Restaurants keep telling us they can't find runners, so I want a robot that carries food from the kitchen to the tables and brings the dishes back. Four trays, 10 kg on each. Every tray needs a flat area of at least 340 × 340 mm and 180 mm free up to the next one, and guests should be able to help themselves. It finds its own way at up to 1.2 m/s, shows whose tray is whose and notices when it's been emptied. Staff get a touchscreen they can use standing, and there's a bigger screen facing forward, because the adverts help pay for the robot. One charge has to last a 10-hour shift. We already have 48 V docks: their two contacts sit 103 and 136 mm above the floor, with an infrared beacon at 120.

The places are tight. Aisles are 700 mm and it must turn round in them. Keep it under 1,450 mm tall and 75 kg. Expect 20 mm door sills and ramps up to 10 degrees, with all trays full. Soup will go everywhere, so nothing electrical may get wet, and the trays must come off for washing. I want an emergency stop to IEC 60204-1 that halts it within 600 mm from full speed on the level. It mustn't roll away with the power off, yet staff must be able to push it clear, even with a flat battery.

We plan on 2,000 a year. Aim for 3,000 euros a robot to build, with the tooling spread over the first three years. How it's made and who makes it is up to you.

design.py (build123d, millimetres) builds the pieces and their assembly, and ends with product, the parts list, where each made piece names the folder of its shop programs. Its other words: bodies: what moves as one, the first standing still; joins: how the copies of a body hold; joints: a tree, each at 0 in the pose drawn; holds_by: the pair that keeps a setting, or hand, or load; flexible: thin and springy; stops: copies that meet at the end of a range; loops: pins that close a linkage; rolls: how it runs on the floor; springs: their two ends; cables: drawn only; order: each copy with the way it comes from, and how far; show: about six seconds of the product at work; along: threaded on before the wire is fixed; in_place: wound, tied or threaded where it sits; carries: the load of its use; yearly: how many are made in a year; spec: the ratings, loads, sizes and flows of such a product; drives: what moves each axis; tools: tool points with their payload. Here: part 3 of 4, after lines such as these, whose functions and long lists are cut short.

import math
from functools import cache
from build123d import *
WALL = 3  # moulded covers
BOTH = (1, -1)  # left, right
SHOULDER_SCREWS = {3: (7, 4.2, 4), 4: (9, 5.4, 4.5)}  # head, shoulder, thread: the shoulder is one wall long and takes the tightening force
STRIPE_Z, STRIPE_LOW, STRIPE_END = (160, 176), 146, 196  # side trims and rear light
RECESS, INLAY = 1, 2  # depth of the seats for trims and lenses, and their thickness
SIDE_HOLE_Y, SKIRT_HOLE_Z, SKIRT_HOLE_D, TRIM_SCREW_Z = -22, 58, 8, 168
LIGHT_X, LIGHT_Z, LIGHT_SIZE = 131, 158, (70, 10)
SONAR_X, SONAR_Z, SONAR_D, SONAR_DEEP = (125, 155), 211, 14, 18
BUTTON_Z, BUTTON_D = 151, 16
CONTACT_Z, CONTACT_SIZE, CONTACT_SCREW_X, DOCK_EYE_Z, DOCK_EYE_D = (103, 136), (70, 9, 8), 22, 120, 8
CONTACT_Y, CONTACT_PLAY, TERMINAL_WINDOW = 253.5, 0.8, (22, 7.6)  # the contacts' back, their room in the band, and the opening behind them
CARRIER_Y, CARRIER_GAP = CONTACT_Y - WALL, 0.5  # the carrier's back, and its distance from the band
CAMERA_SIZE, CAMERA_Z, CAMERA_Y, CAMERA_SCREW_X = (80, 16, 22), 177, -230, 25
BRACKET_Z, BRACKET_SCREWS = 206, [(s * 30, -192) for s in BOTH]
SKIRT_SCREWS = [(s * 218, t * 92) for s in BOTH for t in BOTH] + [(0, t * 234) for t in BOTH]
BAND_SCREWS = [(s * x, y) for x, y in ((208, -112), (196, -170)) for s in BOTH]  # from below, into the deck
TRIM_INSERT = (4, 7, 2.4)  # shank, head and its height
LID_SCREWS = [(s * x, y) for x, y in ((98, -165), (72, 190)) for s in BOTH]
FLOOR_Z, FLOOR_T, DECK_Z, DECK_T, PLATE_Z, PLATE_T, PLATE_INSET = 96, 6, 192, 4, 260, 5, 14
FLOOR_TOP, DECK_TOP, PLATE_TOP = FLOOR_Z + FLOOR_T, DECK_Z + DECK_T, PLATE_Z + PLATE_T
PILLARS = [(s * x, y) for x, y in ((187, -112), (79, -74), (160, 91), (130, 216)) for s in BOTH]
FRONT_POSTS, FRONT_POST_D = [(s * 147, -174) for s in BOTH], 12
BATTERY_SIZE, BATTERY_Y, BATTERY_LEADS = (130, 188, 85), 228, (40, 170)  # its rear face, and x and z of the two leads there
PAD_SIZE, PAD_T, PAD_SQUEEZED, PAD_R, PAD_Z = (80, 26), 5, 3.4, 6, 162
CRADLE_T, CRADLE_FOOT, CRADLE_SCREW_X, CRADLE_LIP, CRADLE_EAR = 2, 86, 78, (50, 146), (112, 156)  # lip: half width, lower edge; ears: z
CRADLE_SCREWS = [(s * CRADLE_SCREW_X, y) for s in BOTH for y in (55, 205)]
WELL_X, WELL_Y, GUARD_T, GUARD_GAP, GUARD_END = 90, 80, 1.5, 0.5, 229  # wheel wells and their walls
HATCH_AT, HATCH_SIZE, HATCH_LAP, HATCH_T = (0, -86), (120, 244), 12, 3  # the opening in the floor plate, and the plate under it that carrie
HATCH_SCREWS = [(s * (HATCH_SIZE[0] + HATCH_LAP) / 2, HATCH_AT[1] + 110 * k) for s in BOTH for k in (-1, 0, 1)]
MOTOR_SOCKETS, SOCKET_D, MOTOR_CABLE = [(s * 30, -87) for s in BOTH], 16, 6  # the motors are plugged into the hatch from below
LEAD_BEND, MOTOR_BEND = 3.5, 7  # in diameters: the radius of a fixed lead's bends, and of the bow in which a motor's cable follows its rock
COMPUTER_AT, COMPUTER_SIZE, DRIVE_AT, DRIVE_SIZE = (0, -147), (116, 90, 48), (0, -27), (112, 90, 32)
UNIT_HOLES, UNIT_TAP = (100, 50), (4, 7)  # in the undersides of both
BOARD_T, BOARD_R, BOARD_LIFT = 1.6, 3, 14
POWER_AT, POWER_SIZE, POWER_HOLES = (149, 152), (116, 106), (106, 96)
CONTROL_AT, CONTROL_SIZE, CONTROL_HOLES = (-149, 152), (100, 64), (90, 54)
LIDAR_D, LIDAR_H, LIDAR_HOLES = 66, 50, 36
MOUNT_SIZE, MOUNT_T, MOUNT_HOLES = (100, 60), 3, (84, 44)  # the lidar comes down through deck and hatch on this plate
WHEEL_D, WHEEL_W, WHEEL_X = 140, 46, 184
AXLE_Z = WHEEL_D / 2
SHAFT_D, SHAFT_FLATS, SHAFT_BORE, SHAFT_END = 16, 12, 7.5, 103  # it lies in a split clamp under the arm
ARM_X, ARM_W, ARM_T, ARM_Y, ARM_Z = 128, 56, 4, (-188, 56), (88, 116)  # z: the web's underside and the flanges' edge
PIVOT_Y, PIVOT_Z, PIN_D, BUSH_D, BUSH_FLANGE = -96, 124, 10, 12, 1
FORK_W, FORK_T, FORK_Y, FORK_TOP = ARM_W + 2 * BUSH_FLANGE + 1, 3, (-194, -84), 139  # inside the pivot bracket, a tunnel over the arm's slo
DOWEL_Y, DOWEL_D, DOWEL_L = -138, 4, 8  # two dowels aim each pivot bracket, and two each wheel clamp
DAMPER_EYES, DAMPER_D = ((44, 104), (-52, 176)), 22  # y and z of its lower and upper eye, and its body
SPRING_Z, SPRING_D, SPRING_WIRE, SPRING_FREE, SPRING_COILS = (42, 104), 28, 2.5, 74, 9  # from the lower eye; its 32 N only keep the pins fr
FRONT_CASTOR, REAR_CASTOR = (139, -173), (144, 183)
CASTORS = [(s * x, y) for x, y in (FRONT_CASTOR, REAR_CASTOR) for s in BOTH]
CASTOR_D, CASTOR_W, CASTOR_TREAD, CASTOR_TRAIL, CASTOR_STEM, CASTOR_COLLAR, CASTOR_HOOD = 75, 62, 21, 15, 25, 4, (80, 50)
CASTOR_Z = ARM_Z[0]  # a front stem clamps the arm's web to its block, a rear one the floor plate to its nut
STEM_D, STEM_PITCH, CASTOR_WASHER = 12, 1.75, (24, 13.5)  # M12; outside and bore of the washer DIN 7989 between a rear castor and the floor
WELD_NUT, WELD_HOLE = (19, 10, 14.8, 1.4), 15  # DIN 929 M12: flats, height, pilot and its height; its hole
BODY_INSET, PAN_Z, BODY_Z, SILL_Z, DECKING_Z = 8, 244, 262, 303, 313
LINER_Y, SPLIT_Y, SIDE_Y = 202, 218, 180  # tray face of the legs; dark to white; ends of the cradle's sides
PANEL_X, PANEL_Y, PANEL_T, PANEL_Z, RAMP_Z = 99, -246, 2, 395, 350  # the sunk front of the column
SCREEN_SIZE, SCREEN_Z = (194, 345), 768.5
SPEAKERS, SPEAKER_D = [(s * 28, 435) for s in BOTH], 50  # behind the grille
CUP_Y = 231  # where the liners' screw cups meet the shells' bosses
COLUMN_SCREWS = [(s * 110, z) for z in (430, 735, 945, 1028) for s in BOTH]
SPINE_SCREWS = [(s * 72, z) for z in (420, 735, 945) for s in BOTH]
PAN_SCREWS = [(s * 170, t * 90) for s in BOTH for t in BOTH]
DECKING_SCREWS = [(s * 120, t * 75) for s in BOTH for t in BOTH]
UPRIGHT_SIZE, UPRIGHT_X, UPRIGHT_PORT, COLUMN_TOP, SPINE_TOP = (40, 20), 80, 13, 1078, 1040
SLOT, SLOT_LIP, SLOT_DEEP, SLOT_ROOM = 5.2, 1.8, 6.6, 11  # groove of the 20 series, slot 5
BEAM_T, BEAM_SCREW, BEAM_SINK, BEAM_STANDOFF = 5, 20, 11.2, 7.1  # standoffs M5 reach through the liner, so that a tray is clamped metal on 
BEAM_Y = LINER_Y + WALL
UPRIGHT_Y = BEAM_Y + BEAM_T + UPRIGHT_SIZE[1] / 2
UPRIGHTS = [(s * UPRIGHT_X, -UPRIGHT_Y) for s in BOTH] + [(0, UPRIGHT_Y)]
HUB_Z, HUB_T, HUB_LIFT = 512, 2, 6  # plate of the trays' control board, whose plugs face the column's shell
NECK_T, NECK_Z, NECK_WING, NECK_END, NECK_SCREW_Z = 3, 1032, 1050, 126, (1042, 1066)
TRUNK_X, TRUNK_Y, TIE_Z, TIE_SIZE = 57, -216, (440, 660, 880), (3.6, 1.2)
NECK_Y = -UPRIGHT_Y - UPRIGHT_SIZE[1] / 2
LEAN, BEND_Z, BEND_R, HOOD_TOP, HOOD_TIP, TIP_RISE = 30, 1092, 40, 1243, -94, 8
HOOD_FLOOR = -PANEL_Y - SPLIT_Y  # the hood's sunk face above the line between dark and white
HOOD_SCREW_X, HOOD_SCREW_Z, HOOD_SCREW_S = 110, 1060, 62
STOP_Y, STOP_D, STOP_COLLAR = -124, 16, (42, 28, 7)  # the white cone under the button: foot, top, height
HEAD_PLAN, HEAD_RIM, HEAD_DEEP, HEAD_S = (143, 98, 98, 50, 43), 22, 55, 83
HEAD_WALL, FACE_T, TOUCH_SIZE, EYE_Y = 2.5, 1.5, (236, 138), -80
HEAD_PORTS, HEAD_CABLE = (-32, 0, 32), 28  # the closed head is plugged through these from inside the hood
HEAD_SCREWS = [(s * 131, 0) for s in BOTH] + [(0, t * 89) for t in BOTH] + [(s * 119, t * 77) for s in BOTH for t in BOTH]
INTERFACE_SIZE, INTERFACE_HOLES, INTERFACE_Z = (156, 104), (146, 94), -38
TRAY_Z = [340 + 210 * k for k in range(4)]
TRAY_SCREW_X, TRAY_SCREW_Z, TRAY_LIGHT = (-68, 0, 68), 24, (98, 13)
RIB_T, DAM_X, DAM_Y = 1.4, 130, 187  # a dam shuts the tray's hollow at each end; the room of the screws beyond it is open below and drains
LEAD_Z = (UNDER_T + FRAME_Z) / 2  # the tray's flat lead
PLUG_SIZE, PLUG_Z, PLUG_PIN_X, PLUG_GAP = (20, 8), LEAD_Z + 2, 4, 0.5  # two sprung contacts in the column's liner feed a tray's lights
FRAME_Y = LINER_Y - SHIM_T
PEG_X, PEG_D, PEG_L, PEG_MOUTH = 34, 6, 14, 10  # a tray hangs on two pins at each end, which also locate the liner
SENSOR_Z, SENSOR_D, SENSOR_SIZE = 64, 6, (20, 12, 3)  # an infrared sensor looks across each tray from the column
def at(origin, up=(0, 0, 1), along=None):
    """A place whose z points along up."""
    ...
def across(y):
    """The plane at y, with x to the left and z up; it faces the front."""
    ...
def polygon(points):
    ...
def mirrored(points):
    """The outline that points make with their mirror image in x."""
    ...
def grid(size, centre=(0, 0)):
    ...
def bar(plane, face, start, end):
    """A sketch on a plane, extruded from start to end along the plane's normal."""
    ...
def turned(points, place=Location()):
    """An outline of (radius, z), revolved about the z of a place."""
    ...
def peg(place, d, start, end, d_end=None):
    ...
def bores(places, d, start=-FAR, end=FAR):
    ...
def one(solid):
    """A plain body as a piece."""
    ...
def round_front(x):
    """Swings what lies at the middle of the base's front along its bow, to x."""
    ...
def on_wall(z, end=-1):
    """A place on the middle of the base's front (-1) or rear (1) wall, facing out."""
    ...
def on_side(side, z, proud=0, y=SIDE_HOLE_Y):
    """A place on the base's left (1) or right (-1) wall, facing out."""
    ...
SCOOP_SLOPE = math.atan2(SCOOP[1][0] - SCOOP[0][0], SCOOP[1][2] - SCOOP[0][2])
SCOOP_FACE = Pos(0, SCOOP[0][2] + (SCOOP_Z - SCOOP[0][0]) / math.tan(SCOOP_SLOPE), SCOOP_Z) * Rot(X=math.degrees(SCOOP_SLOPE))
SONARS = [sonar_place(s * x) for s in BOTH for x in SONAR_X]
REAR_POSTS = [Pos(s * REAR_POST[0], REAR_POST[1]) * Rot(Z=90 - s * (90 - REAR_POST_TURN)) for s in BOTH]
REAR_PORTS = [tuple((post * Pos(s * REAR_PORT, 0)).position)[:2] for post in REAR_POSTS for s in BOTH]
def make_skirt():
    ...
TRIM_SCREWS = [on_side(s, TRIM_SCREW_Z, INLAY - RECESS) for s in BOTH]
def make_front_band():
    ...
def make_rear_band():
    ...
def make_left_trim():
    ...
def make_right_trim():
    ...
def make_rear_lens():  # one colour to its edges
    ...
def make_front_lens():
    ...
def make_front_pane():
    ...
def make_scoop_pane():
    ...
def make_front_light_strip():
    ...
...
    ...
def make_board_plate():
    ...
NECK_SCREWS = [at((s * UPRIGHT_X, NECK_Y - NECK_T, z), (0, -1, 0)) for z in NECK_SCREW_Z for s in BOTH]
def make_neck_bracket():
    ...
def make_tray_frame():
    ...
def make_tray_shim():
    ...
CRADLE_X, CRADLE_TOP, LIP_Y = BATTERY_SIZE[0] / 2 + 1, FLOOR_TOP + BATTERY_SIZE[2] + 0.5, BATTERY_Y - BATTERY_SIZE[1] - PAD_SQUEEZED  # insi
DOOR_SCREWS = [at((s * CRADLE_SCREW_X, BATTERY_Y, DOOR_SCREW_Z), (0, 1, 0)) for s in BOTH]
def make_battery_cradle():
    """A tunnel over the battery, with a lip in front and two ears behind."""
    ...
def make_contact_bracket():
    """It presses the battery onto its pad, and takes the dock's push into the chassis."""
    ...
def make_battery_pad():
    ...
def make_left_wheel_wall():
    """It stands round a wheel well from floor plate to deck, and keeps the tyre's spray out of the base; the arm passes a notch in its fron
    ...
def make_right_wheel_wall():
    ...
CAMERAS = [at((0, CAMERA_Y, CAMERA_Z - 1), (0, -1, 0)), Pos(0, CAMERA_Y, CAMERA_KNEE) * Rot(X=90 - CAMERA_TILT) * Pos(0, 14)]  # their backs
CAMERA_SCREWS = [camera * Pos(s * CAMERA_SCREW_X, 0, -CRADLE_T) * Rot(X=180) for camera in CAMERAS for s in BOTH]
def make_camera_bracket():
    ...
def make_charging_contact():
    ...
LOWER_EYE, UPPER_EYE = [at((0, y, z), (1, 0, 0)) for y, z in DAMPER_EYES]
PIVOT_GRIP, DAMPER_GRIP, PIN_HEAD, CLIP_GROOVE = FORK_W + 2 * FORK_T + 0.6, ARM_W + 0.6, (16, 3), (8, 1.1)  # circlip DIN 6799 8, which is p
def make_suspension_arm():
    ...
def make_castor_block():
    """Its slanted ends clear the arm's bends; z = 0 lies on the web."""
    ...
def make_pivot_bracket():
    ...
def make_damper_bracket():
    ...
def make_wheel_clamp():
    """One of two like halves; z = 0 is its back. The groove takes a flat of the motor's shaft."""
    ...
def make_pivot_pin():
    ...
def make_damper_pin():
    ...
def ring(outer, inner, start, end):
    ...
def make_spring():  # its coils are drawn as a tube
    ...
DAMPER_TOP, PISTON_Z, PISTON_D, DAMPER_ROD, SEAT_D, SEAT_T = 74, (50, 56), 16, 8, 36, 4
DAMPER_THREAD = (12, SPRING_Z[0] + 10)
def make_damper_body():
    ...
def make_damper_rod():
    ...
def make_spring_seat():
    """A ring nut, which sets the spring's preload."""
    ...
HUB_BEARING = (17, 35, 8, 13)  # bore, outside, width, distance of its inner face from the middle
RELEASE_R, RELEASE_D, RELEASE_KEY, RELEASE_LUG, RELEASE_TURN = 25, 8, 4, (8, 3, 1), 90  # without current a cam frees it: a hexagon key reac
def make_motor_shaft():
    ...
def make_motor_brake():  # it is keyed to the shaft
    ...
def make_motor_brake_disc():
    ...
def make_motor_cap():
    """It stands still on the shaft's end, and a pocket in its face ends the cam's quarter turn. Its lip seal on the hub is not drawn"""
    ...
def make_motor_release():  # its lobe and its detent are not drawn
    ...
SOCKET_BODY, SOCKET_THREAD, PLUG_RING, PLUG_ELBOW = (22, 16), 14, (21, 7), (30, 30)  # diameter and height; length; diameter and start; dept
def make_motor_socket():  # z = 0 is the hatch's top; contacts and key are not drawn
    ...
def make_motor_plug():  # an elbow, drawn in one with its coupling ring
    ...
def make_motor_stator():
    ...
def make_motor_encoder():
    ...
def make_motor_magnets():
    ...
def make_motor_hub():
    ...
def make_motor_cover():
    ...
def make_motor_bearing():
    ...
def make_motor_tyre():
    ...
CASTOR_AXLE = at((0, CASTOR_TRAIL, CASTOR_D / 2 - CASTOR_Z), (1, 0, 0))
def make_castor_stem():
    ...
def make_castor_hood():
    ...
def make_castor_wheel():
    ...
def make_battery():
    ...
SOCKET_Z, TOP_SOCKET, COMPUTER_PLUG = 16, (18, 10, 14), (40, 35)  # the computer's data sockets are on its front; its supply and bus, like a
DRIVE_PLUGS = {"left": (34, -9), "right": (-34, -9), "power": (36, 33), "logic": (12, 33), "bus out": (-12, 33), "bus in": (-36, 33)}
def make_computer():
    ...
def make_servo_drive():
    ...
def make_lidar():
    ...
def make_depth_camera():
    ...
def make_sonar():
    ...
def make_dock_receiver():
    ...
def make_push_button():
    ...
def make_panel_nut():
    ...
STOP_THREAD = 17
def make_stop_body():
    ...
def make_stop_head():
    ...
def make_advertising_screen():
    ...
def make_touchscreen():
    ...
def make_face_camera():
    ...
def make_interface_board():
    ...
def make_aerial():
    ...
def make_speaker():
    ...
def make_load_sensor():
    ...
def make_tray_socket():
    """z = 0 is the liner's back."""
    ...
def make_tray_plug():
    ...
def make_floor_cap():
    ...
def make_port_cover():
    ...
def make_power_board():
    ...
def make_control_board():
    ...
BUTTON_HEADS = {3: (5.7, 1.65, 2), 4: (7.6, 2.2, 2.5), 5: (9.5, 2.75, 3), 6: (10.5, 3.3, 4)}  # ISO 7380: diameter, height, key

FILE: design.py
def keyed(body, top, key):
    with BuildPart() as screw:
        add(body)
        with BuildSketch(Plane.XY.offset(top)):
            RegularPolygon(key / 2, 6, major_radius=False)
        extrude(amount=-key / 2, mode=Mode.SUBTRACT)
    return screw.part


@cache
def button_screw(d, length):
    across_head, high, key = BUTTON_HEADS[d]
    return keyed(turned([(0, -length), (0.4 * d, -length), (d / 2, 0.1 * d - length), (d / 2, 0), (across_head / 2, 0), (across_head / 2, 0.15 * high), (0.3 * across_head, high, high), (0, high)]), high, key)


@cache
def shoulder_screw(d):
    (head, shoulder, length), (_, high, key) = SHOULDER_SCREWS[d], BUTTON_HEADS[d]
    tip = -WALL - length
    return keyed(turned([(0, tip), (0.4 * d, tip), (d / 2, tip + 0.1 * d), (d / 2, -WALL), (shoulder / 2, -WALL), (shoulder / 2, 0), (head / 2, 0), (head / 2, high, 1), (0, high)]), high, key)


@cache
def dowel(d, length):  # ISO 2338
    return one(turned([(0, 0), (0.4 * d, 0), (d / 2, 0.1 * d), (d / 2, length - 0.1 * d), (0.4 * d, length), (0, length)]))


@cache
def sunk_screw(d, length):  # ISO 10642
    return keyed(turned([(0, -length), (0.4 * d, -length), (d / 2, 0.1 * d - length), (d / 2, -0.62 * d), (1.12 * d, 0), (0, 0)]), 0, BUTTON_HEADS[d][2])


@cache
def tapping_screw(length=13, d=2.9):
    with BuildPart() as screw:
        add(turned([(0, -length), (0.3, -length), (d / 2, 0.8 * d - length), (d / 2, 0), (2.75, 0), (2.75, 2.4, 1), (0, 2.4)]))
        with Locations((0, 0, 2.4)):
            Box(2.8, 0.7, 2.4, mode=Mode.SUBTRACT)
            Box(0.7, 2.8, 2.4, mode=Mode.SUBTRACT)
    return screw.part


@cache
def nut(d, flats, high):
    with BuildPart() as piece:
        with BuildSketch():
            RegularPolygon(flats / 2, 6, major_radius=False)
        extrude(amount=high)
        add(bores([(0, 0)], d), mode=Mode.SUBTRACT)
    return piece.part


def make_hood_spacer():
    length = HOOD_FLOOR - WALL - NECK_T + SPLIT_Y - BEAM_Y
    with BuildPart() as spacer:
        with BuildSketch():
            RegularPolygon(2.75, 6, major_radius=False)
        extrude(amount=length)
        add(peg(Pos(Z=length), 3, 0, 4))
        add(peg(Location(), 3, 0, 8), mode=Mode.SUBTRACT)
    return spacer.part


def make_weld_nut():
    flats, high, pilot, deep = WELD_NUT
    with BuildPart() as piece:
        add(nut(STEM_D, flats, high))
        add(ring(pilot, STEM_D, -deep, 0))
    return piece.part


def make_trim_insert():
    shank, head, high = TRIM_INSERT
    return one(turned([(1.5, RECESS - WALL), (shank / 2, RECESS - WALL), (shank / 2, 0), (head / 2, 0), (head / 2, high), (1.5, high)]))


def clinch_nut(d):
    hole, body, high = CLINCH_NUTS[d]
    return one(turned([(d / 2, -0.9), (hole / 2, -0.9), (hole / 2, 0), (body / 2, 0), (body / 2, high), (d / 2, high)]))


TERMINAL_T, TERMINAL_BARREL = 0.8, (7, 4, 8)  # its barrel: offset, diameter, end


def make_ring_terminal():
    x, d, end = TERMINAL_BARREL
    with BuildPart() as terminal:
        with BuildSketch():
            with Locations((x / 2 - 0.5, 0)):
                SlotOverall(x + 5, 6)
            Circle(1.6, mode=Mode.SUBTRACT)
        extrude(amount=TERMINAL_T)
        add(peg(Pos(X=x), d, 0, end))
    return terminal.part


def make_cable_tie():
    """Drawn tight round an upright and the leads at its -x side."""
    (x, y), (width, thick) = (UPRIGHT_SIZE[0] / 2, UPRIGHT_SIZE[1] / 2), TIE_SIZE
    with BuildPart() as tie:
        with BuildSketch():
            for grow, mode in ((thick, Mode.ADD), (0, Mode.SUBTRACT)):
                add(polygon([(x + grow, -y - grow, 1.5 + grow), (x + grow, y + grow, 1.5 + grow), (-x - 10 - grow, y + grow, 4 + grow), (-x - 10 - grow, -y - grow, 8 + grow)]), mode=mode)
        extrude(amount=width / 2, both=True)
        with Locations((x + 2.3, 0)):  # ratchet head
            Box(4.6, 6.4, 6.2)
    return tie.part


def make_slot_nut():
    with BuildPart() as piece:
        add(bar(Plane.YZ, mirrored([(2.7, -3.7), (4, -2.4), (4, 0), (2.4, 0), (2.4, 0.8)]), -4, 7.5))
        with Locations((5.9, 0, -3.5)):  # sprung ball
            Sphere(1)
        add(bores([(0, 0)], 5), mode=Mode.SUBTRACT)
    return piece.part


def make_bush():
    return one(turned([(PIN_D / 2, -6), (BUSH_D / 2 - 0.3, -6), (BUSH_D / 2, -5.2), (BUSH_D / 2, 0), (9, 0), (9, BUSH_FLANGE), (PIN_D / 2, BUSH_FLANGE)]))


def make_circlip():
    with BuildPart() as clip:
        with BuildSketch():
            Circle(8)
            Circle(CLIP_GROOVE[0] / 2, mode=Mode.SUBTRACT)
            Rectangle(10, 6.9, align=(Align.MIN, Align.CENTER), mode=Mode.SUBTRACT)
        extrude(amount=1)
    return clip.part


# ---------------------------------------------------------------- places

def above(points, z):
    return [Pos(x, y, z) for x, y in points]


def under(points, z):
    return [at((x, y, z), (0, 0, -1)) for x, y in points]


TRIM_INSERTS = [on_side(s, TRIM_SCREW_Z, -WALL) * Rot(X=180) for s in BOTH]
ARMS = [Pos(X=s * ARM_X) for s in BOTH]
MOTORS = [at((s * WHEEL_X, 0, AXLE_Z), (s, 0, 0)) for s in BOTH]
CAPS = [motor * Rot(Z=math.degrees(math.atan2(s * (SKIRT_HOLE_Z - AXLE_Z), SIDE_HOLE_Y))) for s, motor in zip(BOTH, MOTORS)]  # clocked toward the skirt's holes
RELEASES = [cap * Pos(X=RELEASE_R) for cap in CAPS]
PINS = [at((s * (ARM_X + FORK_W / 2 + FORK_T), PIVOT_Y, PIVOT_Z), (-s, 0, 0)) for s in BOTH]  # all pins are drawn outward
DAMPER_PINS = [at((s * (ARM_X + ARM_W / 2), y, z), (-s, 0, 0)) for s in BOTH for y, z in DAMPER_EYES]  # lower and upper, left and right
DAMPERS = [arm * at(LOWER_EYE.position, tuple((UPPER_EYE.position - LOWER_EYE.position).normalized())) for arm in ARMS]
SPRINGS = [damper * Pos(Z=SPRING_Z[0]) for damper in DAMPERS]
CLAMP_FOOT, WEB_TOP = 2 * AXLE_Z - ARM_Z[0], ARM_Z[0] + ARM_T
CASTOR_PLACES = above(CASTORS, CASTOR_Z)
SOCKETS = above(MOTOR_SOCKETS, FLOOR_Z)
TRAYS = [Pos(Z=z) for z in TRAY_Z]
COLUMN_BEAMS = [at((0, -BEAM_Y - BEAM_T, z + TRAY_SCREW_Z), (0, 1, 0), (-1, 0, 0)) for z in TRAY_Z]
SPINE_BEAMS = [at((0, BEAM_Y + BEAM_T, z + TRAY_SCREW_Z), (0, -1, 0)) for z in TRAY_Z]
BEAM_SCREWS = [b * Pos(x, y, BEAM_T) for beams, screws in ((COLUMN_BEAMS, COLUMN_BEAM_SCREWS), (SPINE_BEAMS, SPINE_BEAM_SCREWS)) for b in beams for x, y in screws]
BEAM_STANDOFFS = [b * Pos(x, y) for b in COLUMN_BEAMS + SPINE_BEAMS for x, y in BEAM_POSTS]
TRAY_PEGS = [b * Pos(x, y) for b in COLUMN_BEAMS + SPINE_BEAMS for x, y in BEAM_PEGS]
SHIMS = [tray * Rot(Z=a) * Location(across(-FRAME_Y)) for tray in TRAYS for a in (0, 180)]
SENSORS = [at((0, -BEAM_Y, z + SENSOR_Z), (0, 1, 0)) for z in TRAY_Z]
TRAY_SOCKETS = [at((0, -BEAM_Y, z + PLUG_Z), (0, 1, 0)) for z in TRAY_Z]
TERMINALS = [at((0, CONTACT_Y, z), (0, -1, 0)) for z in CONTACT_Z]
TIES = [Pos(s * UPRIGHT_X, -UPRIGHT_Y, z) * Rot(Y=90 - s * 90) for s in BOTH for z in TIE_Z]
HUB_PLATE = at((0, HUB_T - BEAM_Y - BEAM_T, HUB_Z), (0, -1, 0))
HUB_SCREWS = [HUB_PLATE * Pos(X=s * UPRIGHT_X) * Rot(X=180) for s in BOTH]
SLOT_NUTS = [p * Pos(Z=-t - SLOT_LIP) * Rot(Z=90) for places, t in ((BEAM_SCREWS, BEAM_T), (NECK_SCREWS, NECK_T), (HUB_SCREWS, HUB_T)) for p in places]
POWER = Pos(*POWER_AT, FLOOR_TOP + BOARD_LIFT)
CONTROLS = [Pos(*CONTROL_AT, FLOOR_TOP + BOARD_LIFT), HUB_PLATE * Pos(Z=HUB_T + HUB_LIFT)]
BOARD_SCREWS = [b * Pos(x, y, BOARD_T) for b, holes in ((POWER, POWER_HOLES), *[(c, CONTROL_HOLES) for c in CONTROLS]) for x, y in grid(holes)]
PANELS = Location(across(PANEL_Y + PANEL_T))
INSIDE_Y = PANEL_Y + PANEL_T + WALL  # inside of the column's sunk front
TOUCH = HEAD_PLACE * Pos(Z=-FACE_T - HEAD_WALL)
INTERFACE = HEAD_PLACE * Pos(Z=INTERFACE_Z)
AERIALS = [HEAD_PLACE * Pos(s * 108, 0, HEAD_WALL - HEAD_RIM) * Rot(Z=90) for s in BOTH]

# Plugs on the two boards, from each board's middle
POWER_PLUGS = {"battery": (-38, 45), "drive": (38, 42), "dock": (-48, 31), "button": (-53, -24.5), "trunk": (52, 0), "computer": (52, -22), "release": (-53, -37),
               "control": (-35, -48), "stop": (-15, -47.5), "left brake": (-2, -48), "right brake": (8, -48), "logic": (21, -48), "column": (33, -48)}
DRIVE_PEGS = (3.2, 6.2, 3)  # of the drive's Mega-Fit header: offset, half distance, diameter
CONTROL_PLUGS = {"supply": (-28, -26), "bus in": (-9, -26), "bus out": (3, -26), "battery": (15, -26), "aux": (30, -26),
                 **{f"{name} {k}": (x + 20 * k, 26) for name, x in (("light", -35.5), ("sensor", -26)) for k in range(4)}}
LANE_X, LANE_Y = 78, (104, 14)  # the leads' way between battery and wheel wall


def spot(place, x=0, y=0, z=0):
    return tuple((place * Pos(x, y, z)).position)

def plug(place, where, rise):
    """The first two points of a lead that rises from a plug on a board."""
    return [spot(place, *where, BOARD_T), spot(place, *where, BOARD_T + rise)]


def cable(d, points, finish="black rubber", first="frame", bend=LEAD_BEND):
    """A lead along straight runs with round bends; first: the body that carries its first run."""
    spots, through = [Vector(p) for p in points], []
    ways = [(b - a).normalized() for a, b in zip(spots, spots[1:])]
    room = [(b - a).length * (0.98 if k in (0, len(ways) - 1) else 0.49) for k, (a, b) in enumerate(zip(spots, spots[1:]))]
    for k, corner in enumerate(spots):
        if k in (0, len(ways)):
            through.append((corner, ways[min(k, len(ways) - 1)]))
            continue
        cut = min(bend * d * math.tan(math.radians(ways[k - 1].get_angle(ways[k])) / 2), room[k - 1], room[k])
        through += [(corner - ways[k - 1] * cut, ways[k - 1]), (corner + ways[k] * cut, ways[k])]
    return {"d": d, "finish": finish, "through": [[first if k < 2 else "frame", [round(v, 2) for v in p], [round(v, 3) for v in way]] for k, (p, way) in enumerate(through)]}


def twin(d, points, apart):
    """A red and a black core side by side."""
    return [cable(d, [Vector(p) + Vector(apart) * s / 2 for p in points], finish) for s, finish in zip(BOTH, ("red rubber", "black rubber"))]


def forward(start, side, z):
    """From a plug up to z, and forward beside the battery on the left (1) or the right (-1)."""
    return [start, (*start[:2], z), *[(side * LANE_X, y, z) for y in LANE_Y]]


def down_to(end, z):
    return [(*end[:2], z), end]


def riser(start, side, lane, z, x, y):
    """From the base up through a rear post, forward under the cradle's floor, to the foot of the column."""
    u, v, _ = spot(REAR_POSTS[side < 0], lane)
    level = PLATE_TOP + 14
    return [start, (*start[:2], z), (u, v, z), (u, v, level), (x, 60, level), (x, y, level)]


def to_head(x, y, port, socket):
    """From the top of the column through a port of the neck to the upper (1) or lower (-1) socket behind the interface board."""
    across_hole, along_hole = HEAD_PORTS[port], 5 * socket
    return [(x, y, BEND_Z - 4), spot(SLOPE, across_hole, HEAD_S + along_hole - 35, 4), spot(SLOPE, across_hole, HEAD_S + along_hole, 4), spot(INTERFACE, across_hole, along_hole, -10)]


def power(name):
    return plug(POWER, POWER_PLUGS[name], 0)[0]


def control(name, k=0):
    return plug(CONTROLS[k], CONTROL_PLUGS[name], 0)[0]


def drive(name):
    return spot(Pos(*DRIVE_AT, FLOOR_Z), *DRIVE_PLUGS[name], DRIVE_SIZE[2] + TOP_SOCKET[2] / 2)


RED, GREY = "red rubber", "grey rubber"
SOCKETS_Y, SOCKETS_Z = COMPUTER_AT[1] - COMPUTER_SIZE[1] / 2 - 3, FLOOR_Z + SOCKET_Z  # at the computer's front


def base_cables():
    def to_computer(side):
        """Past the drive to a socket on the computer's top."""
        socket = spot(Pos(*COMPUTER_AT, FLOOR_Z), side * COMPUTER_PLUG[0], COMPUTER_PLUG[1], COMPUTER_SIZE[2] + TOP_SOCKET[2] / 2)
        return [(side * 58, -16, 150), (side * 46, -66, 172), *down_to(socket, 172)]

    def from_battery(side):
        x, z = BATTERY_LEADS
        return [(side * x, BATTERY_Y + 4, z), (side * x, BATTERY_Y + 16, z), (side * 104, BATTERY_Y + 6, z)]

    front, light_z = SOCKETS_Y, sum(STRIPE_Z) / 2
    leads = [*twin(3, from_battery(1) + down_to(power("battery"), BATTERY_LEADS[1]), (4, 0, 4)),
             cable(3, from_battery(-1) + down_to(control("battery"), BATTERY_LEADS[1]), GREY),
             *twin(3, forward(power("drive"), 1, 166) + down_to(drive("power"), 166), (5, 0, 3)),
             cable(3, forward(power("logic"), 1, 172) + down_to(drive("logic"), 172), RED),
             cable(4, forward(power("control"), 1, 180) + forward(control("supply"), -1, 180)[::-1], GREY),
             cable(4, forward(power("computer"), 1, 150) + to_computer(1), RED),
             cable(3, forward(control("bus in"), -1, 168) + down_to(drive("bus out"), 168), GREY),
             cable(3, [drive("bus in"), (*drive("bus in")[:2], 160), *to_computer(-1)], GREY),
             cable(4, [(0, 0, DECK_Z), (0, 0, 165), (0, front - 16, 165), (0, front - 16, SOCKETS_Z), (0, front, SOCKETS_Z)], GREY),  # lidar
             cable(3, [*forward(power("button"), 1, 186), (64, -30, 186), (64, -200, 160), (0, -220, BUTTON_Z), spot(on_wall(BUTTON_Z), z=-24)], RED),
             cable(2.5, [(0, CARRIER_Y - 2, DOCK_EYE_Z), (-8, 237, DOCK_EYE_Z), (-8, 237, 178), (-100, 232, 178), *down_to(control("aux"), 178)], GREY),
             *twin(1.4, [(-95, 247.5, light_z), (-95, 236, light_z), *down_to(control("light 2"), light_z)], (2, 0, 0))]
    for k, (s, side) in enumerate(zip(BOTH, ("left", "right"))):
        arm, outlet, tail = f"{side} arm", spot(SOCKETS[k], 0, PLUG_ELBOW[1], -PLUG_ELBOW[0]), spot(SOCKETS[k], z=SOCKET_BODY[1])
        leads.append(cable(MOTOR_CABLE, [(s * SHAFT_END, 0, AXLE_Z), (outlet[0], 0, outlet[2]), outlet], first=arm, bend=MOTOR_BEND))
        leads.append(cable(MOTOR_CABLE, down_to(tail, 160)[::-1] + down_to(drive(side), 160)))
        leads.append(cable(2.5, [*forward(power(f"{side} brake"), 1, 155 + 4 * k), (s * 20, -14, 155 + 4 * k), *down_to(spot(SOCKETS[k], -s * 6, 0, SOCKET_BODY[1]), 155 + 4 * k)], "yellow rubber"))
        camera = CAMERAS[k]
        leads.append(cable(3, [spot(camera, s * CAMERA_SIZE[0] / 2, 0, 10), spot(camera, s * 55, 0, 10), (s * 55, front - 25, 150), (s * 20, front - 16, SOCKETS_Z), (s * 20, front, SOCKETS_Z)], GREY))
        light = spot(round_front(s * LIGHT_X) * on_wall(LIGHT_Z), z=-WALL - 1.5)
        loom = [(s * 138, -204, 176), (s * 60 - 10, -110, 183), (-62, -60, 183), (-62, -25, 183)]  # sonars and front light share it
        leads += twin(1.4, [light, (s * 129, -228, LIGHT_Z), *loom, *forward(control(f"light {3 * k}"), -1, 183)[::-1]], (2, 0, 0))
        leads += [cable(2, [spot(sonar, z=-SONAR_DEEP), spot(sonar, z=-SONAR_DEEP - 6), *loom, *forward(control(f"sensor {3 * k}"), -1, 186)[::-1]], GREY) for sonar in SONARS[2 * k:2 * k + 2]]
        barrel = spot(TERMINALS[k], TERMINAL_BARREL[0], 0, TERMINAL_BARREL[2])
        leads.append(cable(2.5, [barrel, (barrel[0] + 4 * k, 238, barrel[2] + 4), (barrel[0] + 4 * k, 238, 178 + 3 * k), (100, 232, 178 + 3 * k), *down_to(power("dock"), 178 + 3 * k)], RED if k else "black rubber"))
    return leads


def body_cables():
    y, data = TRUNK_Y, [(-40, SOCKETS_Y, SOCKETS_Z), (-40, SOCKETS_Y - 20, SOCKETS_Z), (-52, SOCKETS_Y - 20, 158), (-52, -16, 158), *[(-LANE_X, v, 158) for v in LANE_Y[::-1]]]
    leads = [cable(5, riser(power("trunk"), 1, -8, 160, TRUNK_X, y) + to_head(TRUNK_X, y, 2, -1), RED),
             cable(5, data + riser(data[-1], -1, -6, 158, -TRUNK_X, y)[2:] + to_head(-TRUNK_X, y, 0, -1), GREY),
             cable(3, riser(power("stop"), 1, 1, 150, TRUNK_X, y - 5) + [(TRUNK_X, y - 5, BEND_Z - 6), spot(SLOPE, 48, 122, -4), (22, STOP_Y - 4, HOOD_TOP - 22), (4.4, STOP_Y - 3.5, HOOD_TOP - 21)], "yellow rubber"),
             cable(3, riser(power("release"), 1, -2.5, 144, TRUNK_X, y - 8.5) + [(TRUNK_X, y - 8.5, BEND_Z - 6), spot(SLOPE, 52, 122, -3), spot(PUSH_PLACE, 0, -7, -21)], "yellow rubber"),
             cable(4, [(0, INSIDE_Y + 9, SCREEN_Z + 150), (0, INSIDE_Y + 9, 960), (0, -223, 1010), *to_head(0, -222, 1, -1)], GREY)]
    for start, side, name, finish in ((power("column"), 1, "supply", RED), (control("bus out"), -1, "bus in", GREY)):  # to the trays' control board
        x, _, z = end = control(name, 1)
        leads.append(cable(3, riser(start, side, 7, 174, x, y + 2) + [(x, y + 2, z - 40), (x, -235, z - 22), (x, -235, z), end], finish))
    for s, (x, z) in zip(BOTH, SPEAKERS):
        leads += twin(1.4, [(x, INSIDE_Y + 16, z), (x, y - 2, z), (s * (TRUNK_X - 4), y - 2, z + 24), *to_head(s * (TRUNK_X - 4), y - 2, 1 + s, 1)], (0, 2, 0))
    for k, z in enumerate(TRAY_Z):
        lane = -228

        def from_board(name, level):
            x, _, top = start = control(f"{name} {k}", 1)
            past_board = [(x / 5, lane, HUB_Z - 40)] if k == 0 else []
            return [start, (x, lane, top), *past_board, (x / 5, lane, level)]

        leads.append(cable(1.4, [*from_board("sensor", z + SENSOR_Z), spot(SENSORS[k], z=-SENSOR_SIZE[2])], GREY))
        leads += twin(1.2, [*from_board("light", z + PLUG_Z), spot(TRAY_SOCKETS[k], z=-2)], (2, 0, 0))
        for s in BOTH:  # inside the tray, from its plug to both lights
            leads += twin(1.2, [(s * 4, -DAM_Y, z + LEAD_Z), (s * 4, -98, z + LEAD_Z), (s * 204, -98, z + LEAD_Z), (s * 208, -80, z + 5), (s * 217.5, -80, z + 5)], (s * 1.4, 1.4, 0))
    leads += [cable(1, [spot(TOUCH, 0, 20, -4), spot(INTERFACE, 15, 46, BOARD_T + 10)], GREY), cable(1.5, [spot(TOUCH, 0, EYE_Y, -3), spot(TOUCH, 0, EYE_Y, -11), spot(TOUCH, 15, -46, -11), spot(INTERFACE, 15, -46, BOARD_T + 10)], GREY)]
    leads += [cable(1.2, [spot(a, 20, 0, 0.4), spot(a, 20, 0, 6), spot(INTERFACE, s * 45, 46, 24), spot(INTERFACE, s * 45, 46, BOARD_T + 10)]) for s, a in zip(BOTH, AERIALS)]
    return leads


def placed(piece, places):
    return [place * piece for place in places]


if __name__ == "__main__":
    assembly = Compound(children=[
        Pos(Z=FLOOR_Z) * make_floor_plate(),  # Floor plate-1
        *placed(make_pivot_bracket(), ARMS),  # Pivot bracket
        *placed(button_screw(5, 8), above(FORK_SCREWS, FLOOR_TOP + FORK_T)),  # Bracket screw
        *placed(dowel(DOWEL_D, DOWEL_L), under(DOWELS, FLOOR_TOP + FORK_T)),  # Bracket dowel
        *placed(make_suspension_arm(), ARMS),  # Suspension arm
        *placed(make_bush(), [arm * at((s * ARM_W / 2, PIVOT_Y, PIVOT_Z), (s, 0, 0)) for arm in ARMS for s in BOTH]),  # Bush
        *placed(make_pivot_pin(), PINS),  # Pivot pin
        *placed(make_damper_pin(), DAMPER_PINS),  # Damper pin
        *placed(make_circlip(), [p * Pos(Z=grip + 0.05) for places, grip in ((PINS, PIVOT_GRIP), (DAMPER_PINS, DAMPER_GRIP)) for p in places]),  # Circlip
        *placed(make_wheel_clamp(), [arm * half for arm in ARMS for half in (at((0, 0, ARM_Z[0]), (0, 0, -1)), Pos(Z=CLAMP_FOOT))]),  # Wheel clamp
        *placed(dowel(DOWEL_D, DOWEL_L), under(CLAMP_DOWELS, WEB_TOP)),  # Clamp dowel
        *placed(button_screw(6, 45), under(CLAMP_SCREWS, CLAMP_FOOT)),  # Clamp screw
        *placed(clinch_nut(6), above(CLAMP_SCREWS, WEB_TOP)),  # Clamp nut
        *placed(make_motor_shaft(), MOTORS),  # Motor shaft
        *placed(make_motor_stator(), MOTORS),  # Motor stator
        *placed(make_motor_encoder(), MOTORS),  # Motor encoder
        *placed(make_motor_brake(), MOTORS),  # Motor brake
        *placed(make_motor_brake_disc(), MOTORS),  # Motor brake disc
        *placed(make_motor_cap(), CAPS),  # Motor cap
        *placed(make_motor_release(), RELEASES),  # Motor release
        *placed(make_motor_magnets(), MOTORS),  # Motor magnets
        *placed(make_motor_hub(), MOTORS),  # Motor hub
        *placed(make_motor_cover(), MOTORS),  # Motor cover
        *placed(make_motor_bearing(), [motor * Pos(Z=z) for motor in MOTORS for z in (HUB_BEARING[3] + 0.1, -HUB_BEARING[3] - HUB_BEARING[2] - 0.1)]),  # Motor bearing
        *placed(make_motor_tyre(), MOTORS),  # Motor tyre
        *placed(make_damper_body(), DAMPERS),  # Damper body
        *placed(make_damper_rod(), DAMPERS),  # Damper rod
        *placed(make_spring(), SPRINGS),  # Spring
        *placed(make_spring_seat(), SPRINGS),  # Spring seat
        *placed(make_damper_bracket(), ARMS),  # Damper bracket
        *placed(button_screw(5, 8), above(HANGER_SCREWS, DECK_TOP)),  # Damper screw
        make_left_wheel_wall(),  # Left wheel wall-1
        Rot(Z=180) * make_right_wheel_wall(),  # Right wheel wall-1
        *placed(button_screw(4, 6), above(GUARD_SCREWS, FLOOR_TOP + GUARD_T)),  # Wall screw
        *placed(make_castor_stem(), CASTOR_PLACES),  # Castor stem
        *placed(make_castor_hood(), CASTOR_PLACES),  # Castor hood
        *placed(make_castor_wheel(), [castor * CASTOR_AXLE * Rot(X=a) for castor in CASTOR_PLACES for a in (0, 180)]),  # Castor wheel
        *placed(ring(*CASTOR_WASHER, 0, FLOOR_Z - CASTOR_Z), CASTOR_PLACES[2:]),  # Castor washer
        *placed(make_castor_block(), [arm * Pos(0, FRONT_CASTOR[1], WEB_TOP) * Rot(Z=a) for arm, a in zip(ARMS, (0, 180))]),  # Castor block
        *placed(make_weld_nut(), above(CASTORS[2:], FLOOR_TOP)),  # Castor nut
        *placed(make_pillar(), above(PILLARS, FLOOR_TOP)),  # Pillar
        *placed(button_screw(6, 16), under(PILLARS, FLOOR_Z) + above(PILLARS, DECK_TOP)),  # Pillar screw
        Pos(0, BATTERY_Y, FLOOR_TOP) * make_battery(),  # Battery-1
        at((0, LIP_Y, PAD_Z), (0, 1, 0)) * make_battery_pad(),  # Battery pad-1
        make_battery_cradle(),  # Battery cradle-1
        *placed(button_screw(4, 6), above(CRADLE_SCREWS, FLOOR_TOP + CRADLE_T)),  # Cradle screw
        *placed(clinch_nut(4), [p * Pos(Z=-CRADLE_T) * Rot(X=180) for p in DOOR_SCREWS]),  # Clinch nut
        make_contact_bracket(),  # Contact bracket-1
        *placed(button_screw(4, 8), [p * Pos(Z=CRADLE_T) for p in DOOR_SCREWS]),  # Battery screw
        Pos(Z=FLOOR_Z - HATCH_T) * make_hatch(),  # Hatch-1
        *placed(button_screw(4, 8), under(HATCH_SCREWS, FLOOR_Z - HATCH_T)),  # Hatch screw
        Pos(*COMPUTER_AT, FLOOR_Z) * make_computer(),  # Computer-1
        Pos(*DRIVE_AT, FLOOR_Z) * make_servo_drive(),  # Servo drive-1
        *placed(button_screw(4, 8), under(UNIT_SCREWS, FLOOR_Z - HATCH_T)),  # Unit screw
        *placed(make_motor_socket(), SOCKETS),  # Motor socket
        *placed(make_panel_nut(), under(MOTOR_SOCKETS, FLOOR_Z - HATCH_T)),  # Socket nut
        *placed(make_motor_plug(), SOCKETS),  # Motor plug
        *placed(ring(STANDOFF_HOLE, 3, 0, FLOOR_T + BOARD_LIFT), above(BOARD_POSTS, FLOOR_Z)),  # Long standoff
        *placed(ring(STANDOFF_HOLE, 3, 0, HUB_T + HUB_LIFT), [HUB_PLATE * Pos(x, y) for x, y in grid(CONTROL_HOLES)]),  # Short standoff
        POWER * make_power_board(),  # Power board-1
        *placed(make_control_board(), CONTROLS),  # Control board
        *placed(button_screw(3, 6), BOARD_SCREWS),  # Board screw
        Pos(Z=DECK_Z) * make_deck(),  # Deck-1
        Pos(Z=DECK_Z - MOUNT_T) * make_lidar_plate(),  # Lidar plate-1
        Pos(Z=DECK_Z) * make_lidar(),  # Lidar-1
        *placed(button_screw(4, 8), under(grid((LIDAR_HOLES, LIDAR_HOLES)) + grid(MOUNT_HOLES), DECK_Z - MOUNT_T)),  # Lidar screw
        *placed(make_front_post(), above(FRONT_POSTS, DECK_TOP)),  # Front post
        *placed(make_rear_post(), [Pos(Z=DECK_TOP) * p for p in REAR_POSTS]),  # Rear post
        *placed(button_screw(6, 16), under(FRONT_POSTS + REAR_PORTS, DECK_Z) + above(FRONT_POSTS + REAR_PORTS, PLATE_TOP)),  # Post screw
        make_skirt(),  # Skirt-1
        *placed(shoulder_screw(4), under(SKIRT_SCREWS, FLOOR_Z - WALL)),  # Skirt screw
        make_front_band(),  # Front band-1
        *placed(shoulder_screw(4), under(BAND_SCREWS, DECK_Z - WALL)),  # Band screw
        make_rear_band(),  # Rear band-1
        make_left_trim(),  # Left trim-1
        make_right_trim(),  # Right trim-1
        *placed(button_screw(3, 6), TRIM_SCREWS),  # Trim screw
        *placed(make_trim_insert(), TRIM_INSERTS),  # Trim insert
        make_rear_lens(),  # Rear lens-1
        make_rear_light_strip(),  # Rear light strip-1
        make_contact_carrier(),  # Contact carrier-1
        *placed(make_charging_contact(), [at((0, CONTACT_Y, z), (0, 1, 0)) for z in CONTACT_Z]),  # Charging contact
        *placed(shoulder_screw(3), [at((s * CONTACT_SCREW_X, CARRIER_Y, z), (0, -1, 0)) for z in CONTACT_Z for s in BOTH]),  # Contact screw
        *placed(make_ring_terminal(), TERMINALS),  # Ring terminal
        *placed(ring(7, 3.2, 0, 0.5), [p * Pos(Z=TERMINAL_T) for p in TERMINALS]),  # Terminal washer
        *placed(button_screw(3, 5), [p * Pos(Z=TERMINAL_T + 0.5) for p in TERMINALS]),  # Terminal screw
        at((0, CARRIER_Y, DOCK_EYE_Z), (0, 1, 0)) * make_dock_receiver(),  # Dock receiver-1
        make_lid(),  # Lid-1
        *placed(shoulder_screw(4), above(LID_SCREWS, DECK_TOP + WALL)),  # Lid screw
        *placed(make_front_lens(), [round_front(s * LIGHT_X) for s in BOTH]),  # Front lens
        *placed(make_front_light_strip(), [round_front(s * LIGHT_X) for s in BOTH]),  # Front light strip
        make_front_pane(),  # Front pane-1
        SCOOP_FACE * Pos(0, RECESS / math.tan(SCOOP_SLOPE) / 2, -RECESS) * make_scoop_pane(),  # Scoop pane-1
        *placed(make_sonar(), SONARS),  # Sonar
        on_wall(BUTTON_Z) * make_push_button(),  # Power button-1
        on_wall(BUTTON_Z) * Pos(Z=-WALL - 0.05) * Rot(X=180) * make_panel_nut(),  # Panel nut-1
        make_camera_bracket(),  # Camera bracket-1
        *placed(make_depth_camera(), CAMERAS),  # Depth camera
        *placed(button_screw(3, 6), CAMERA_SCREWS),  # Camera screw
        *placed(tapping_screw(), under(BRACKET_SCREWS, BRACKET_Z - CRADLE_T)),  # Camera bracket screw
        Pos(Z=PLATE_Z) * make_body_plate(),  # Body plate-1
        *placed(make_post_collar(), [Pos(Z=PLATE_TOP) * p for p in REAR_POSTS]),  # Post collar
        *placed(make_column_upright(), above(UPRIGHTS[:2], PLATE_TOP)),  # Column upright
        Pos(*UPRIGHTS[2], PLATE_TOP) * make_spine_upright(),  # Spine upright-1
        *placed(button_screw(6, 16), under(FOOT_SCREWS, PLATE_Z)),  # Foot screw
        *placed(make_slot_nut(), SLOT_NUTS),  # Slot nut
        *placed(make_column_beam(), COLUMN_BEAMS),  # Column beam
        *placed(make_spine_beam(), SPINE_BEAMS),  # Spine beam
        *placed(ring(BEAM_STANDOFF, 5, 0, BEAM_T + WALL), BEAM_STANDOFFS),  # Beam standoff
        *placed(dowel(PEG_D, PEG_L), TRAY_PEGS),  # Tray pin
        *placed(sunk_screw(5, 10), BEAM_SCREWS),  # Beam screw
        HUB_PLATE * make_board_plate(),  # Board plate-1
        make_neck_bracket(),  # Neck bracket-1
        *placed(make_cable_tie(), TIES),  # Cable tie
        *placed(button_screw(5, 8), NECK_SCREWS + HUB_SCREWS),  # Frame screw
        make_cradle_pan(),  # Cradle pan-1
        *placed(make_speaker(), [at((x, INSIDE_Y, z), (0, -1, 0)) for x, z in SPEAKERS]),  # Speaker
        *placed(shoulder_screw(4), under(PAN_SCREWS, PLATE_Z - WALL)),  # Pan screw
        *placed(make_cradle_side(), [Rot(Z=a) for a in (0, 180)]),  # Cradle side
        *placed(shoulder_screw(4), above(SIDE_SCREWS, PLATE_TOP + WALL)),  # Side screw
        make_column_shell(),  # Column shell-1
        PANELS * make_upper_panel(),  # Upper panel-1
        PANELS * make_lower_panel(),  # Lower panel-1
        at((0, INSIDE_Y, SCREEN_Z), (0, -1, 0)) * make_advertising_screen(),  # Advertising screen-1
        make_spine_shell(),  # Spine shell-1
        make_column_liner(),  # Column liner-1
        make_spine_liner(),  # Spine liner-1
        *placed(tapping_screw(), [at((x, end * (CUP_Y - 2), z), (0, -end, 0)) for end, screws in ((-1, COLUMN_SCREWS), (1, SPINE_SCREWS)) for x, z in screws]),  # Liner screw
        make_cradle_floor(),  # Cradle floor-1
        *placed(shoulder_screw(4), above(DECKING_SCREWS, PLATE_TOP + WALL)),  # Floor screw
        *placed(make_floor_cap(), above(DECKING_SCREWS, DECKING_Z)),  # Floor cap
        HOOD_PLACE * make_hood_shell(),  # Hood shell-1
        STOP_PLACE * make_stop_collar(),  # Stop collar-1
        STOP_SEAT * make_stop_body(),  # Stop button-1
        STOP_SEAT * make_stop_head(),  # Stop mushroom-1
        STOP_PLACE * Pos(Z=-WALL - NECK_T) * Rot(X=180) * make_panel_nut(),  # Panel nut-2
        PUSH_PLACE * make_push_button(),  # Release button-1
        PUSH_PLACE * Pos(Z=-WALL - NECK_T) * Rot(X=180) * make_panel_nut(),  # Panel nut-3
        *placed(make_hood_spacer(), [p * Pos(Z=-WALL) * Rot(X=180) for p in HOOD_SCREWS]),  # Hood spacer
        make_hood_liner(),  # Hood liner-1
        *placed(button_screw(3, 6), [at((s * HOOD_SCREW_X, NECK_Y + 2, HOOD_SCREW_Z), (0, 1, 0)) for s in BOTH]),  # Hood screw
        *placed(sunk_screw(3, 8), HOOD_SCREWS),  # Hood top screw
        HEAD_PLACE * make_head_rim(),  # Head rim-1
        HEAD_PLACE * Pos(Z=-FACE_T) * make_face_plate(),  # Face plate-1
        TOUCH * make_touchscreen(),  # Touchscreen-1
        TOUCH * Pos(Y=EYE_Y) * make_face_camera(),  # Face camera-1
        HEAD_PLACE * make_head_back(),  # Head back-1
        HEAD_PLACE * PORT * make_port_cover(),  # Port cover-1
        *placed(ring(5, 4, -8, 0), [p * Rot(X=180) for p in HEAD_BOLT_PLACES]),  # Insert
        INTERFACE * make_interface_board(),  # Interface board-1
        *placed(tapping_screw(), [INTERFACE * Pos(x, y, BOARD_T) for x, y in grid(INTERFACE_HOLES)]),  # Interface screw
        *placed(make_aerial(), AERIALS),  # Aerial

        *placed(tapping_screw(), [HEAD_PLACE * p for p in under(HEAD_SCREWS, -HEAD_RIM)]),  # Head screw
        *placed(button_screw(4, 12), [p * Pos(Z=-WALL - NECK_T) * Rot(X=180) for p in HEAD_BOLT_PLACES]),  # Neck screw
        *placed(make_tray_top(), TRAYS),  # Tray top
        *placed(make_tray_frame(), TRAYS),  # Tray frame
        *placed(make_tray_underside(), TRAYS),  # Tray underside
        *placed(make_tray_shim(), SHIMS),  # Tray shim
        *placed(make_tray_plug(), TRAYS),  # Tray plug
        *placed(make_tray_socket(), TRAY_SOCKETS),  # Tray socket
        *placed(make_load_sensor(), SENSORS),  # Load sensor
        *placed(make_tray_lens(), [tray * Rot(Z=a) for tray in TRAYS for a in (0, 180)]),  # Tray lens
        *placed(make_tray_light_strip(), [tray * Rot(Z=a) for tray in TRAYS for a in (0, 180)]),  # Tray light strip
        *placed(button_screw(5, 10), [tray * p for tray in TRAYS for p in TRAY_SCREWS]),  # Tray screw
    ])


# ---------------------------------------------------------------- product

WHITE, DARK, BLACK, TEAL = "#f1f2f6 plastic", "#3b404a plastic", "#1b1c1f plastic", "#22e6e0 plastic"
UP, DOWN, FRONT, REAR = [0, 0, 1], [0, 0, -1], [0, -1, 0], [0, 1, 0]
SIDES = ("left", "right")
MOTOR = ("brushless hub servo motor 48 V 200 W, 140 mm rubber tyre, 8.5 N m at 5.5 A, 23 N m peak, magnetic encoder, "
         "spring-applied brake 9 N m (12 V, 10 W to lift, 3 W to hold) with a monitored quarter-turn hand release, IP65")
DAMPER = "oil damper for a coil spring, 120 between eyes of 10 in the middle of its stroke of 21, 8 N s/mm, with end buffers"
CASTOR = "twin-wheel castor 75, trail 15, M12 x 25 of class 8.8, 75 kg, soft polyurethane tread, wheels on sealed ball bearings and a steel axle"
STOP = "emergency stop button 16 mm, 32 mm head, short body, twist release, 2 NC"


def made(material, finish, *names):
    return {name: {"folder": name.lower().replace(" ", "_"), "material": material, "finish": finish} for name in names}


def bought(what, material, finish, grams, *threads):
    return {"bought": what, "material": material, "finish": finish, "grams": grams, **({"threads": list(threads)} if threads else {})}


def standard(what, *names, **more):
    return {name: {"bought": what, **more} for name in names}


def thread(male, d, pitch, start, end, x=0, y=0):
    return {"male": male, "d": d, "pitch": pitch, "from": [x, y, start], "to": [x, y, end]}


def some(name, last, first=1):
    return [f"{name}-{k}" for k in range(first, last + 1)]


def share(name, k, each):
    """The copies that belong to the k-th of several like groups."""
    return some(name, each * (k + 1), each * k + 1)


def put(copies, way=None, travel=40):
    step = {"put": [copies] if isinstance(copies, str) else copies}
    return {**step, "from": [round(v, 4) for v in way], "travel": travel} if way else step


def led(copies, *path):
    return {"put": [copies] if isinstance(copies, str) else copies, "path": [list(move) for move in path]}


def facing(place, sign=1):
    return [sign * v for v in Plane(place).z_dir]


def screwed(name, places, first=1):
    return [put(f"{name}-{k}", facing(place), 20) for k, place in enumerate(places, first)]


def shouldered(d, *names):
    """Their threads come with a dry locking patch: liquid locker would craze the ABS."""
    head, shoulder, length = SHOULDER_SCREWS[d]
    what = f"low-head shoulder screw M{d} x {length}, shoulder {shoulder} x {WALL}, head {head}, with locking patch"
    return {name: bought(what, "steel", "blackened steel", {3: 1, 4: 2}[d], thread(True, d, {3: 0.5, 4: 0.7}[d], -WALL, -WALL - length)) for name in names}


def motor_parts(k):
    fixed, turning = [[f"Motor {part}-{k + 1}" for part in parts] for parts in (("shaft", "stator", "encoder", "brake", "cap"), ("magnets", "hub", "cover", "tyre", "brake disc"))]
    return fixed, turning + share("Motor bearing", k, 2), [f"Motor release-{k + 1}"]


def castor_parts(k):
    return [f"Castor stem-{k + 1}", f"Castor hood-{k + 1}", *share("Castor wheel", k, 2)]


def wheel_steps(k):
    out, n, along, against = [BOTH[k], 0, 0], k + 1, facing(DAMPERS[k]), facing(DAMPERS[k], -1)
    (lower, upper), clips = share("Damper pin", k, 2), share("Circlip", n, 2)
    return [{"group": f"{SIDES[k]} rocker", "steps": [
        put(f"Suspension arm-{n}"), put(f"Castor block-{n}", UP), put([*share("Clamp nut", k, 4), *share("Clamp dowel", k, 2)], UP), put(f"Bush-{2 * k + 1}", [1, 0, 0], 15), put(f"Bush-{2 * k + 2}", [-1, 0, 0], 15),
        {"group": f"{SIDES[k]} damper", "steps": [put([f"Damper body-{n}", f"Damper rod-{n}"]), put(f"Spring-{n}", against, 120), put(f"Spring seat-{n}", against, 60)]},
        put(f"@{SIDES[k]} damper", UP, 60), put(lower, out, 70), put(clips[0], FRONT, 15), put(f"Damper bracket-{n}", along), put(upper, out, 70), put(clips[1], FRONT, 15)]},
        put(f"@{SIDES[k]} rocker", DOWN, 120), put(f"Pivot pin-{n}", out, 80), put(f"Circlip-{n}", FRONT, 15),
        put(f"Wheel clamp-{2 * k + 1}", DOWN), put(sum(motor_parts(k), []), DOWN, 90), put(f"Wheel clamp-{2 * k + 2}", DOWN), put(share("Clamp screw", k, 4), DOWN, 50)]


def beam_steps(name, first, way):
    """The four beams of a leg, each with its standoffs and pins; way: toward the trays."""
    back = [-v for v in way]
    return [step for k in range(4) for step in (
        {"group": f"{name.lower()} {k + 1}", "steps": [put(f"{name}-{k + 1}"), put(share("Beam standoff", first + k, 3), back, 15), put(share("Tray pin", first + k, 2), way, 15)]},
        put(f"@{name.lower()} {k + 1}", way))]


def tray_steps(k):
    """A tray is lowered onto its four pins, which mates its contacts, and is screwed at both ends."""
    n = k + 1
    lights = [step for j, s in enumerate(BOTH, 1) for step in (put(f"Tray lens-{2 * k + j}", [s, 0, 0], 20), put(f"Tray light strip-{2 * k + j}", DOWN, 20))]
    return [{"group": f"tray {n}", "steps": [put(f"Tray top-{n}"), put(f"Tray frame-{n}", DOWN, 50), put(f"Tray plug-{n}", DOWN, 20), *lights, put(f"Tray underside-{n}", DOWN, 20),
                                            put(f"Tray shim-{2 * k + 1}", FRONT, 10), put(f"Tray shim-{2 * k + 2}", REAR, 10)]},
            led(f"@tray {n}", (0, 0, 30), (480, 0, 0)),
            put(some("Tray screw", 6 * k + 3, 6 * k + 1), REAR, 25), put(some("Tray screw", 6 * k + 6, 6 * k + 4), FRONT, 25)]


FACE, NAPE = facing(SLOPE), facing(SLOPE, -1)
STEEL = "mild steel S235"
UNIT_THREADS = [thread(False, UNIT_TAP[0], 0.7, 0, UNIT_TAP[1], x, y) for x, y in grid(UNIT_HOLES)]

product = {
    "name": "Tray delivery robot",
    "yearly": 2000,
    "pieces": {
        **made("ABS", WHITE, "Front band", "Rear band", "Cradle pan", "Cradle side", "Column shell", "Spine shell", "Hood shell", "Stop collar", "Head rim"),
        **made("ABS", "#4a505c plastic", "Skirt", "Lid"),
        **made("ABS", DARK, "Left trim", "Right trim", "Cradle floor", "Column liner", "Spine liner", "Hood liner", "Tray top", "Tray underside"),
        **made("ABS", BLACK, "Head back"),
        **made("PC V0", BLACK, "Contact carrier"),
        **made("PC", TEAL, "Rear lens", "Front lens", "Tray lens"),  # milky diffusers, given the colour of their light
        **made("PC", BLACK, "Front pane"),  # both panes are smoked, and look black over the cameras
        **made("acrylic", WHITE, "Upper panel", "Lower panel"),
        **made("acrylic", BLACK, "Face plate", "Scoop pane"),
        **made(STEEL, "zinc steel", "Floor plate", "Hatch", "Deck", "Lidar plate", "Body plate", "Pivot bracket", "Damper bracket", "Suspension arm", "Castor block", "Left wheel wall", "Right wheel wall"),
        **made(STEEL, "zinc steel", "Battery cradle", "Contact bracket", "Camera bracket", "Column beam", "Spine beam", "Board plate", "Neck bracket"),
        **made("aluminium 5052-H32", "aluminium", "Tray frame", "Tray shim"),
        **made("free-cutting steel 11SMnPb30", "zinc steel", "Pillar"),
        **made("free-cutting steel 11SMnPb30", "blackened steel", "Front post"),
        **made("stainless steel 303", "stainless steel", "Pivot pin"),
        **made("aluminium 6061-T6", "aluminium", "Wheel clamp"),
        **made("aluminium 6063-T6", "aluminium", "Column upright", "Spine upright"),
        **made("aluminium 6063-T6", "black anodised aluminium", "Rear post"),
        **made("brass C360", "nickel", "Charging contact"),
        **made("spring steel", "blackened steel", "Spring"),
        **made("foam", "black rubber", "Battery pad", "Post collar"),
        **made("FR4", "green plastic", "Power board", "Control board"),
        "Motor shaft": bought(MOTOR, "steel", "steel", 210),
        "Motor stator": bought(MOTOR, "steel", "copper", 1000),
        "Motor encoder": bought(MOTOR, "FR4", "green plastic", 20),
        "Motor brake": bought(MOTOR, "steel", "steel", 540),
        "Motor brake disc": bought(MOTOR, "steel", "steel", 75),
        "Motor cap": bought(MOTOR, "aluminium", "#55585e paint", 70),
        "Motor release": bought(MOTOR, "steel", "blackened steel", 10),
        "Motor magnets": bought(MOTOR, "steel", "steel", 190),
        "Motor hub": bought(MOTOR, "steel", "#55585e paint", 850),  # it closes the magnets' field
        "Motor cover": bought(MOTOR, "aluminium", "#55585e paint", 115),
        "Motor bearing": bought(MOTOR, "steel", "steel", 32),
        "Motor tyre": bought(MOTOR, "rubber", "#3a3b3e plastic", 230),
        "Motor socket": bought("keyed hybrid panel socket M16x1 with leads, 3 x 16 A and 8 x 3 A, IP67", "brass", "nickel", 35, thread(True, SOCKET_D, 1, -SOCKET_THREAD, 0)),
        "Motor plug": bought("keyed hybrid elbow plug M16x1, 3 x 16 A and 8 x 3 A, IP67, moulded onto its cable", "PA6", BLACK, 25, thread(False, SOCKET_D, 1, -SOCKET_THREAD, -PLUG_RING[1])),
        "Damper body": bought(DAMPER, "steel", "blackened steel", 150, thread(True, DAMPER_D, 1, *DAMPER_THREAD)),
        "Damper rod": bought(DAMPER, "steel", "steel", 110),
        "Spring seat": bought("slotted ring nut M22x1, 36 x 4, spring seat of the damper", "aluminium", "black anodised aluminium", 7, thread(False, DAMPER_D, 1, -SEAT_T, 0)),
        "Damper pin": bought("headed clevis pin 10 x 61 with a groove for circlip DIN 6799 8, stainless", "stainless steel", "stainless steel", 42),
        "Castor stem": bought(CASTOR, "steel", "zinc steel", 72, thread(True, STEM_D, STEM_PITCH, 0, CASTOR_STEM)),
        "Castor hood": bought(CASTOR, "PA6", BLACK, 70),
        "Castor wheel": bought(CASTOR, "polyurethane", "#45474c plastic", 75),
        "Battery": bought("lithium-ion battery pack 48 V 15 Ah, 20 A, with protection board, thermistor, and charge gauge on CAN", "ABS", "blue plastic", 3900),
        "Computer": bought("fanless navigation computer 5 V 8 W, with six-axis inertial sensor and CAN", "aluminium", "black anodised aluminium", 700, *UNIT_THREADS),
        "Servo drive": bought("two-channel servo drive 48 V, 2 x 8 A, 16 A peak, CAN, with 12 V logic supply, quick-stop input and brake chopper", "aluminium", "black anodised aluminium", 480, *UNIT_THREADS),
        "Lidar": bought("scanning lidar 5 V 2 W, 905 nm, 25 m", "PC", BLACK, 190, *[thread(False, 4, 0.7, 0, 8, x, y) for x, y in grid((LIDAR_HOLES, LIDAR_HOLES))]),
        "Depth camera": bought("colour depth camera 5 V 1.5 W, USB", "aluminium", BLACK, 60, *[thread(False, 3, 0.5, 0, 6, s * CAMERA_SCREW_X) for s in BOTH]),
        "Sonar": bought("ultrasonic range module 14 mm with its own driver and echo amplifier, 3.3 V, one-wire pulse output, slanted bezel", "PBT", BLACK, 5),
        "Dock receiver": bought("infrared docking receiver 8 mm, 3.3 V", "PC", BLACK, 1),
        "Power button": bought("latching metal push switch 16 mm, 2 NO, 3 A 250 V, IP65 with panel seal", "stainless steel", "#55585e paint", 16, thread(True, BUTTON_D, 1, -12, 0)),
        "Release button": bought("momentary flush push switch 16 mm, 2 NO, 3 A 250 V, IP65 with panel seal", "PA6", WHITE, 7, thread(True, BUTTON_D, 1, -12, 0)),
        **dict.fromkeys(("Panel nut", "Socket nut"), bought("thin panel nut M16x1, hexagon 19, 2.5 thick, brass", "brass", "nickel", 2.4, thread(False, BUTTON_D, 1, 0, 2.5))),
        "Stop button": bought(STOP, "PA6", "yellow plastic", 10, thread(True, STOP_D, 1, -STOP_THREAD, 0)),
        "Stop mushroom": bought(STOP, "PA6", "red plastic", 6),
        "Advertising screen": bought("15.6 inch LCD 1920 x 1080 with cover lens, 12 V 7 W", "glass", "#2a2018 plastic", 1150),
        "Touchscreen": bought("10.1 inch touchscreen 1280 x 720, 12 V 3 W", "glass", "#2c2d2f plastic", 420),
        "Face camera": bought("camera module 5 V, USB", "PC", BLACK, 3),
        "Interface board": bought("Android interface computer 12 V 5 W, with 4G, Wi-Fi and amplifier", "FR4", "green plastic", 170),
        "Aerial": bought("flexible adhesive aerial, 4G and Wi-Fi", "PET", BLACK, 1),
        "Speaker": bought("full-range speaker driver 50 mm, 8 ohm, 3 W", "steel", BLACK, 28),
        "Load sensor": bought("infrared time-of-flight sensor module, 8 x 8 zones over 60 degrees, 3.3 V, 10 mA at two readings a second", "PC", BLACK, 2),
        "Tray socket": bought("sealed connector with two spring plungers, 12 V 2 A, 1 mm stroke, gold plated", "PBT", BLACK, 2),
        "Tray plug": bought("sealed connector with two flat pads and potted leads, 12 V 2 A, gold plated", "PBT", BLACK, 3),
        "Floor cap": bought("blanking cap for a hole of 11.5, food-grade silicone", "silicone", DARK, 0.7),
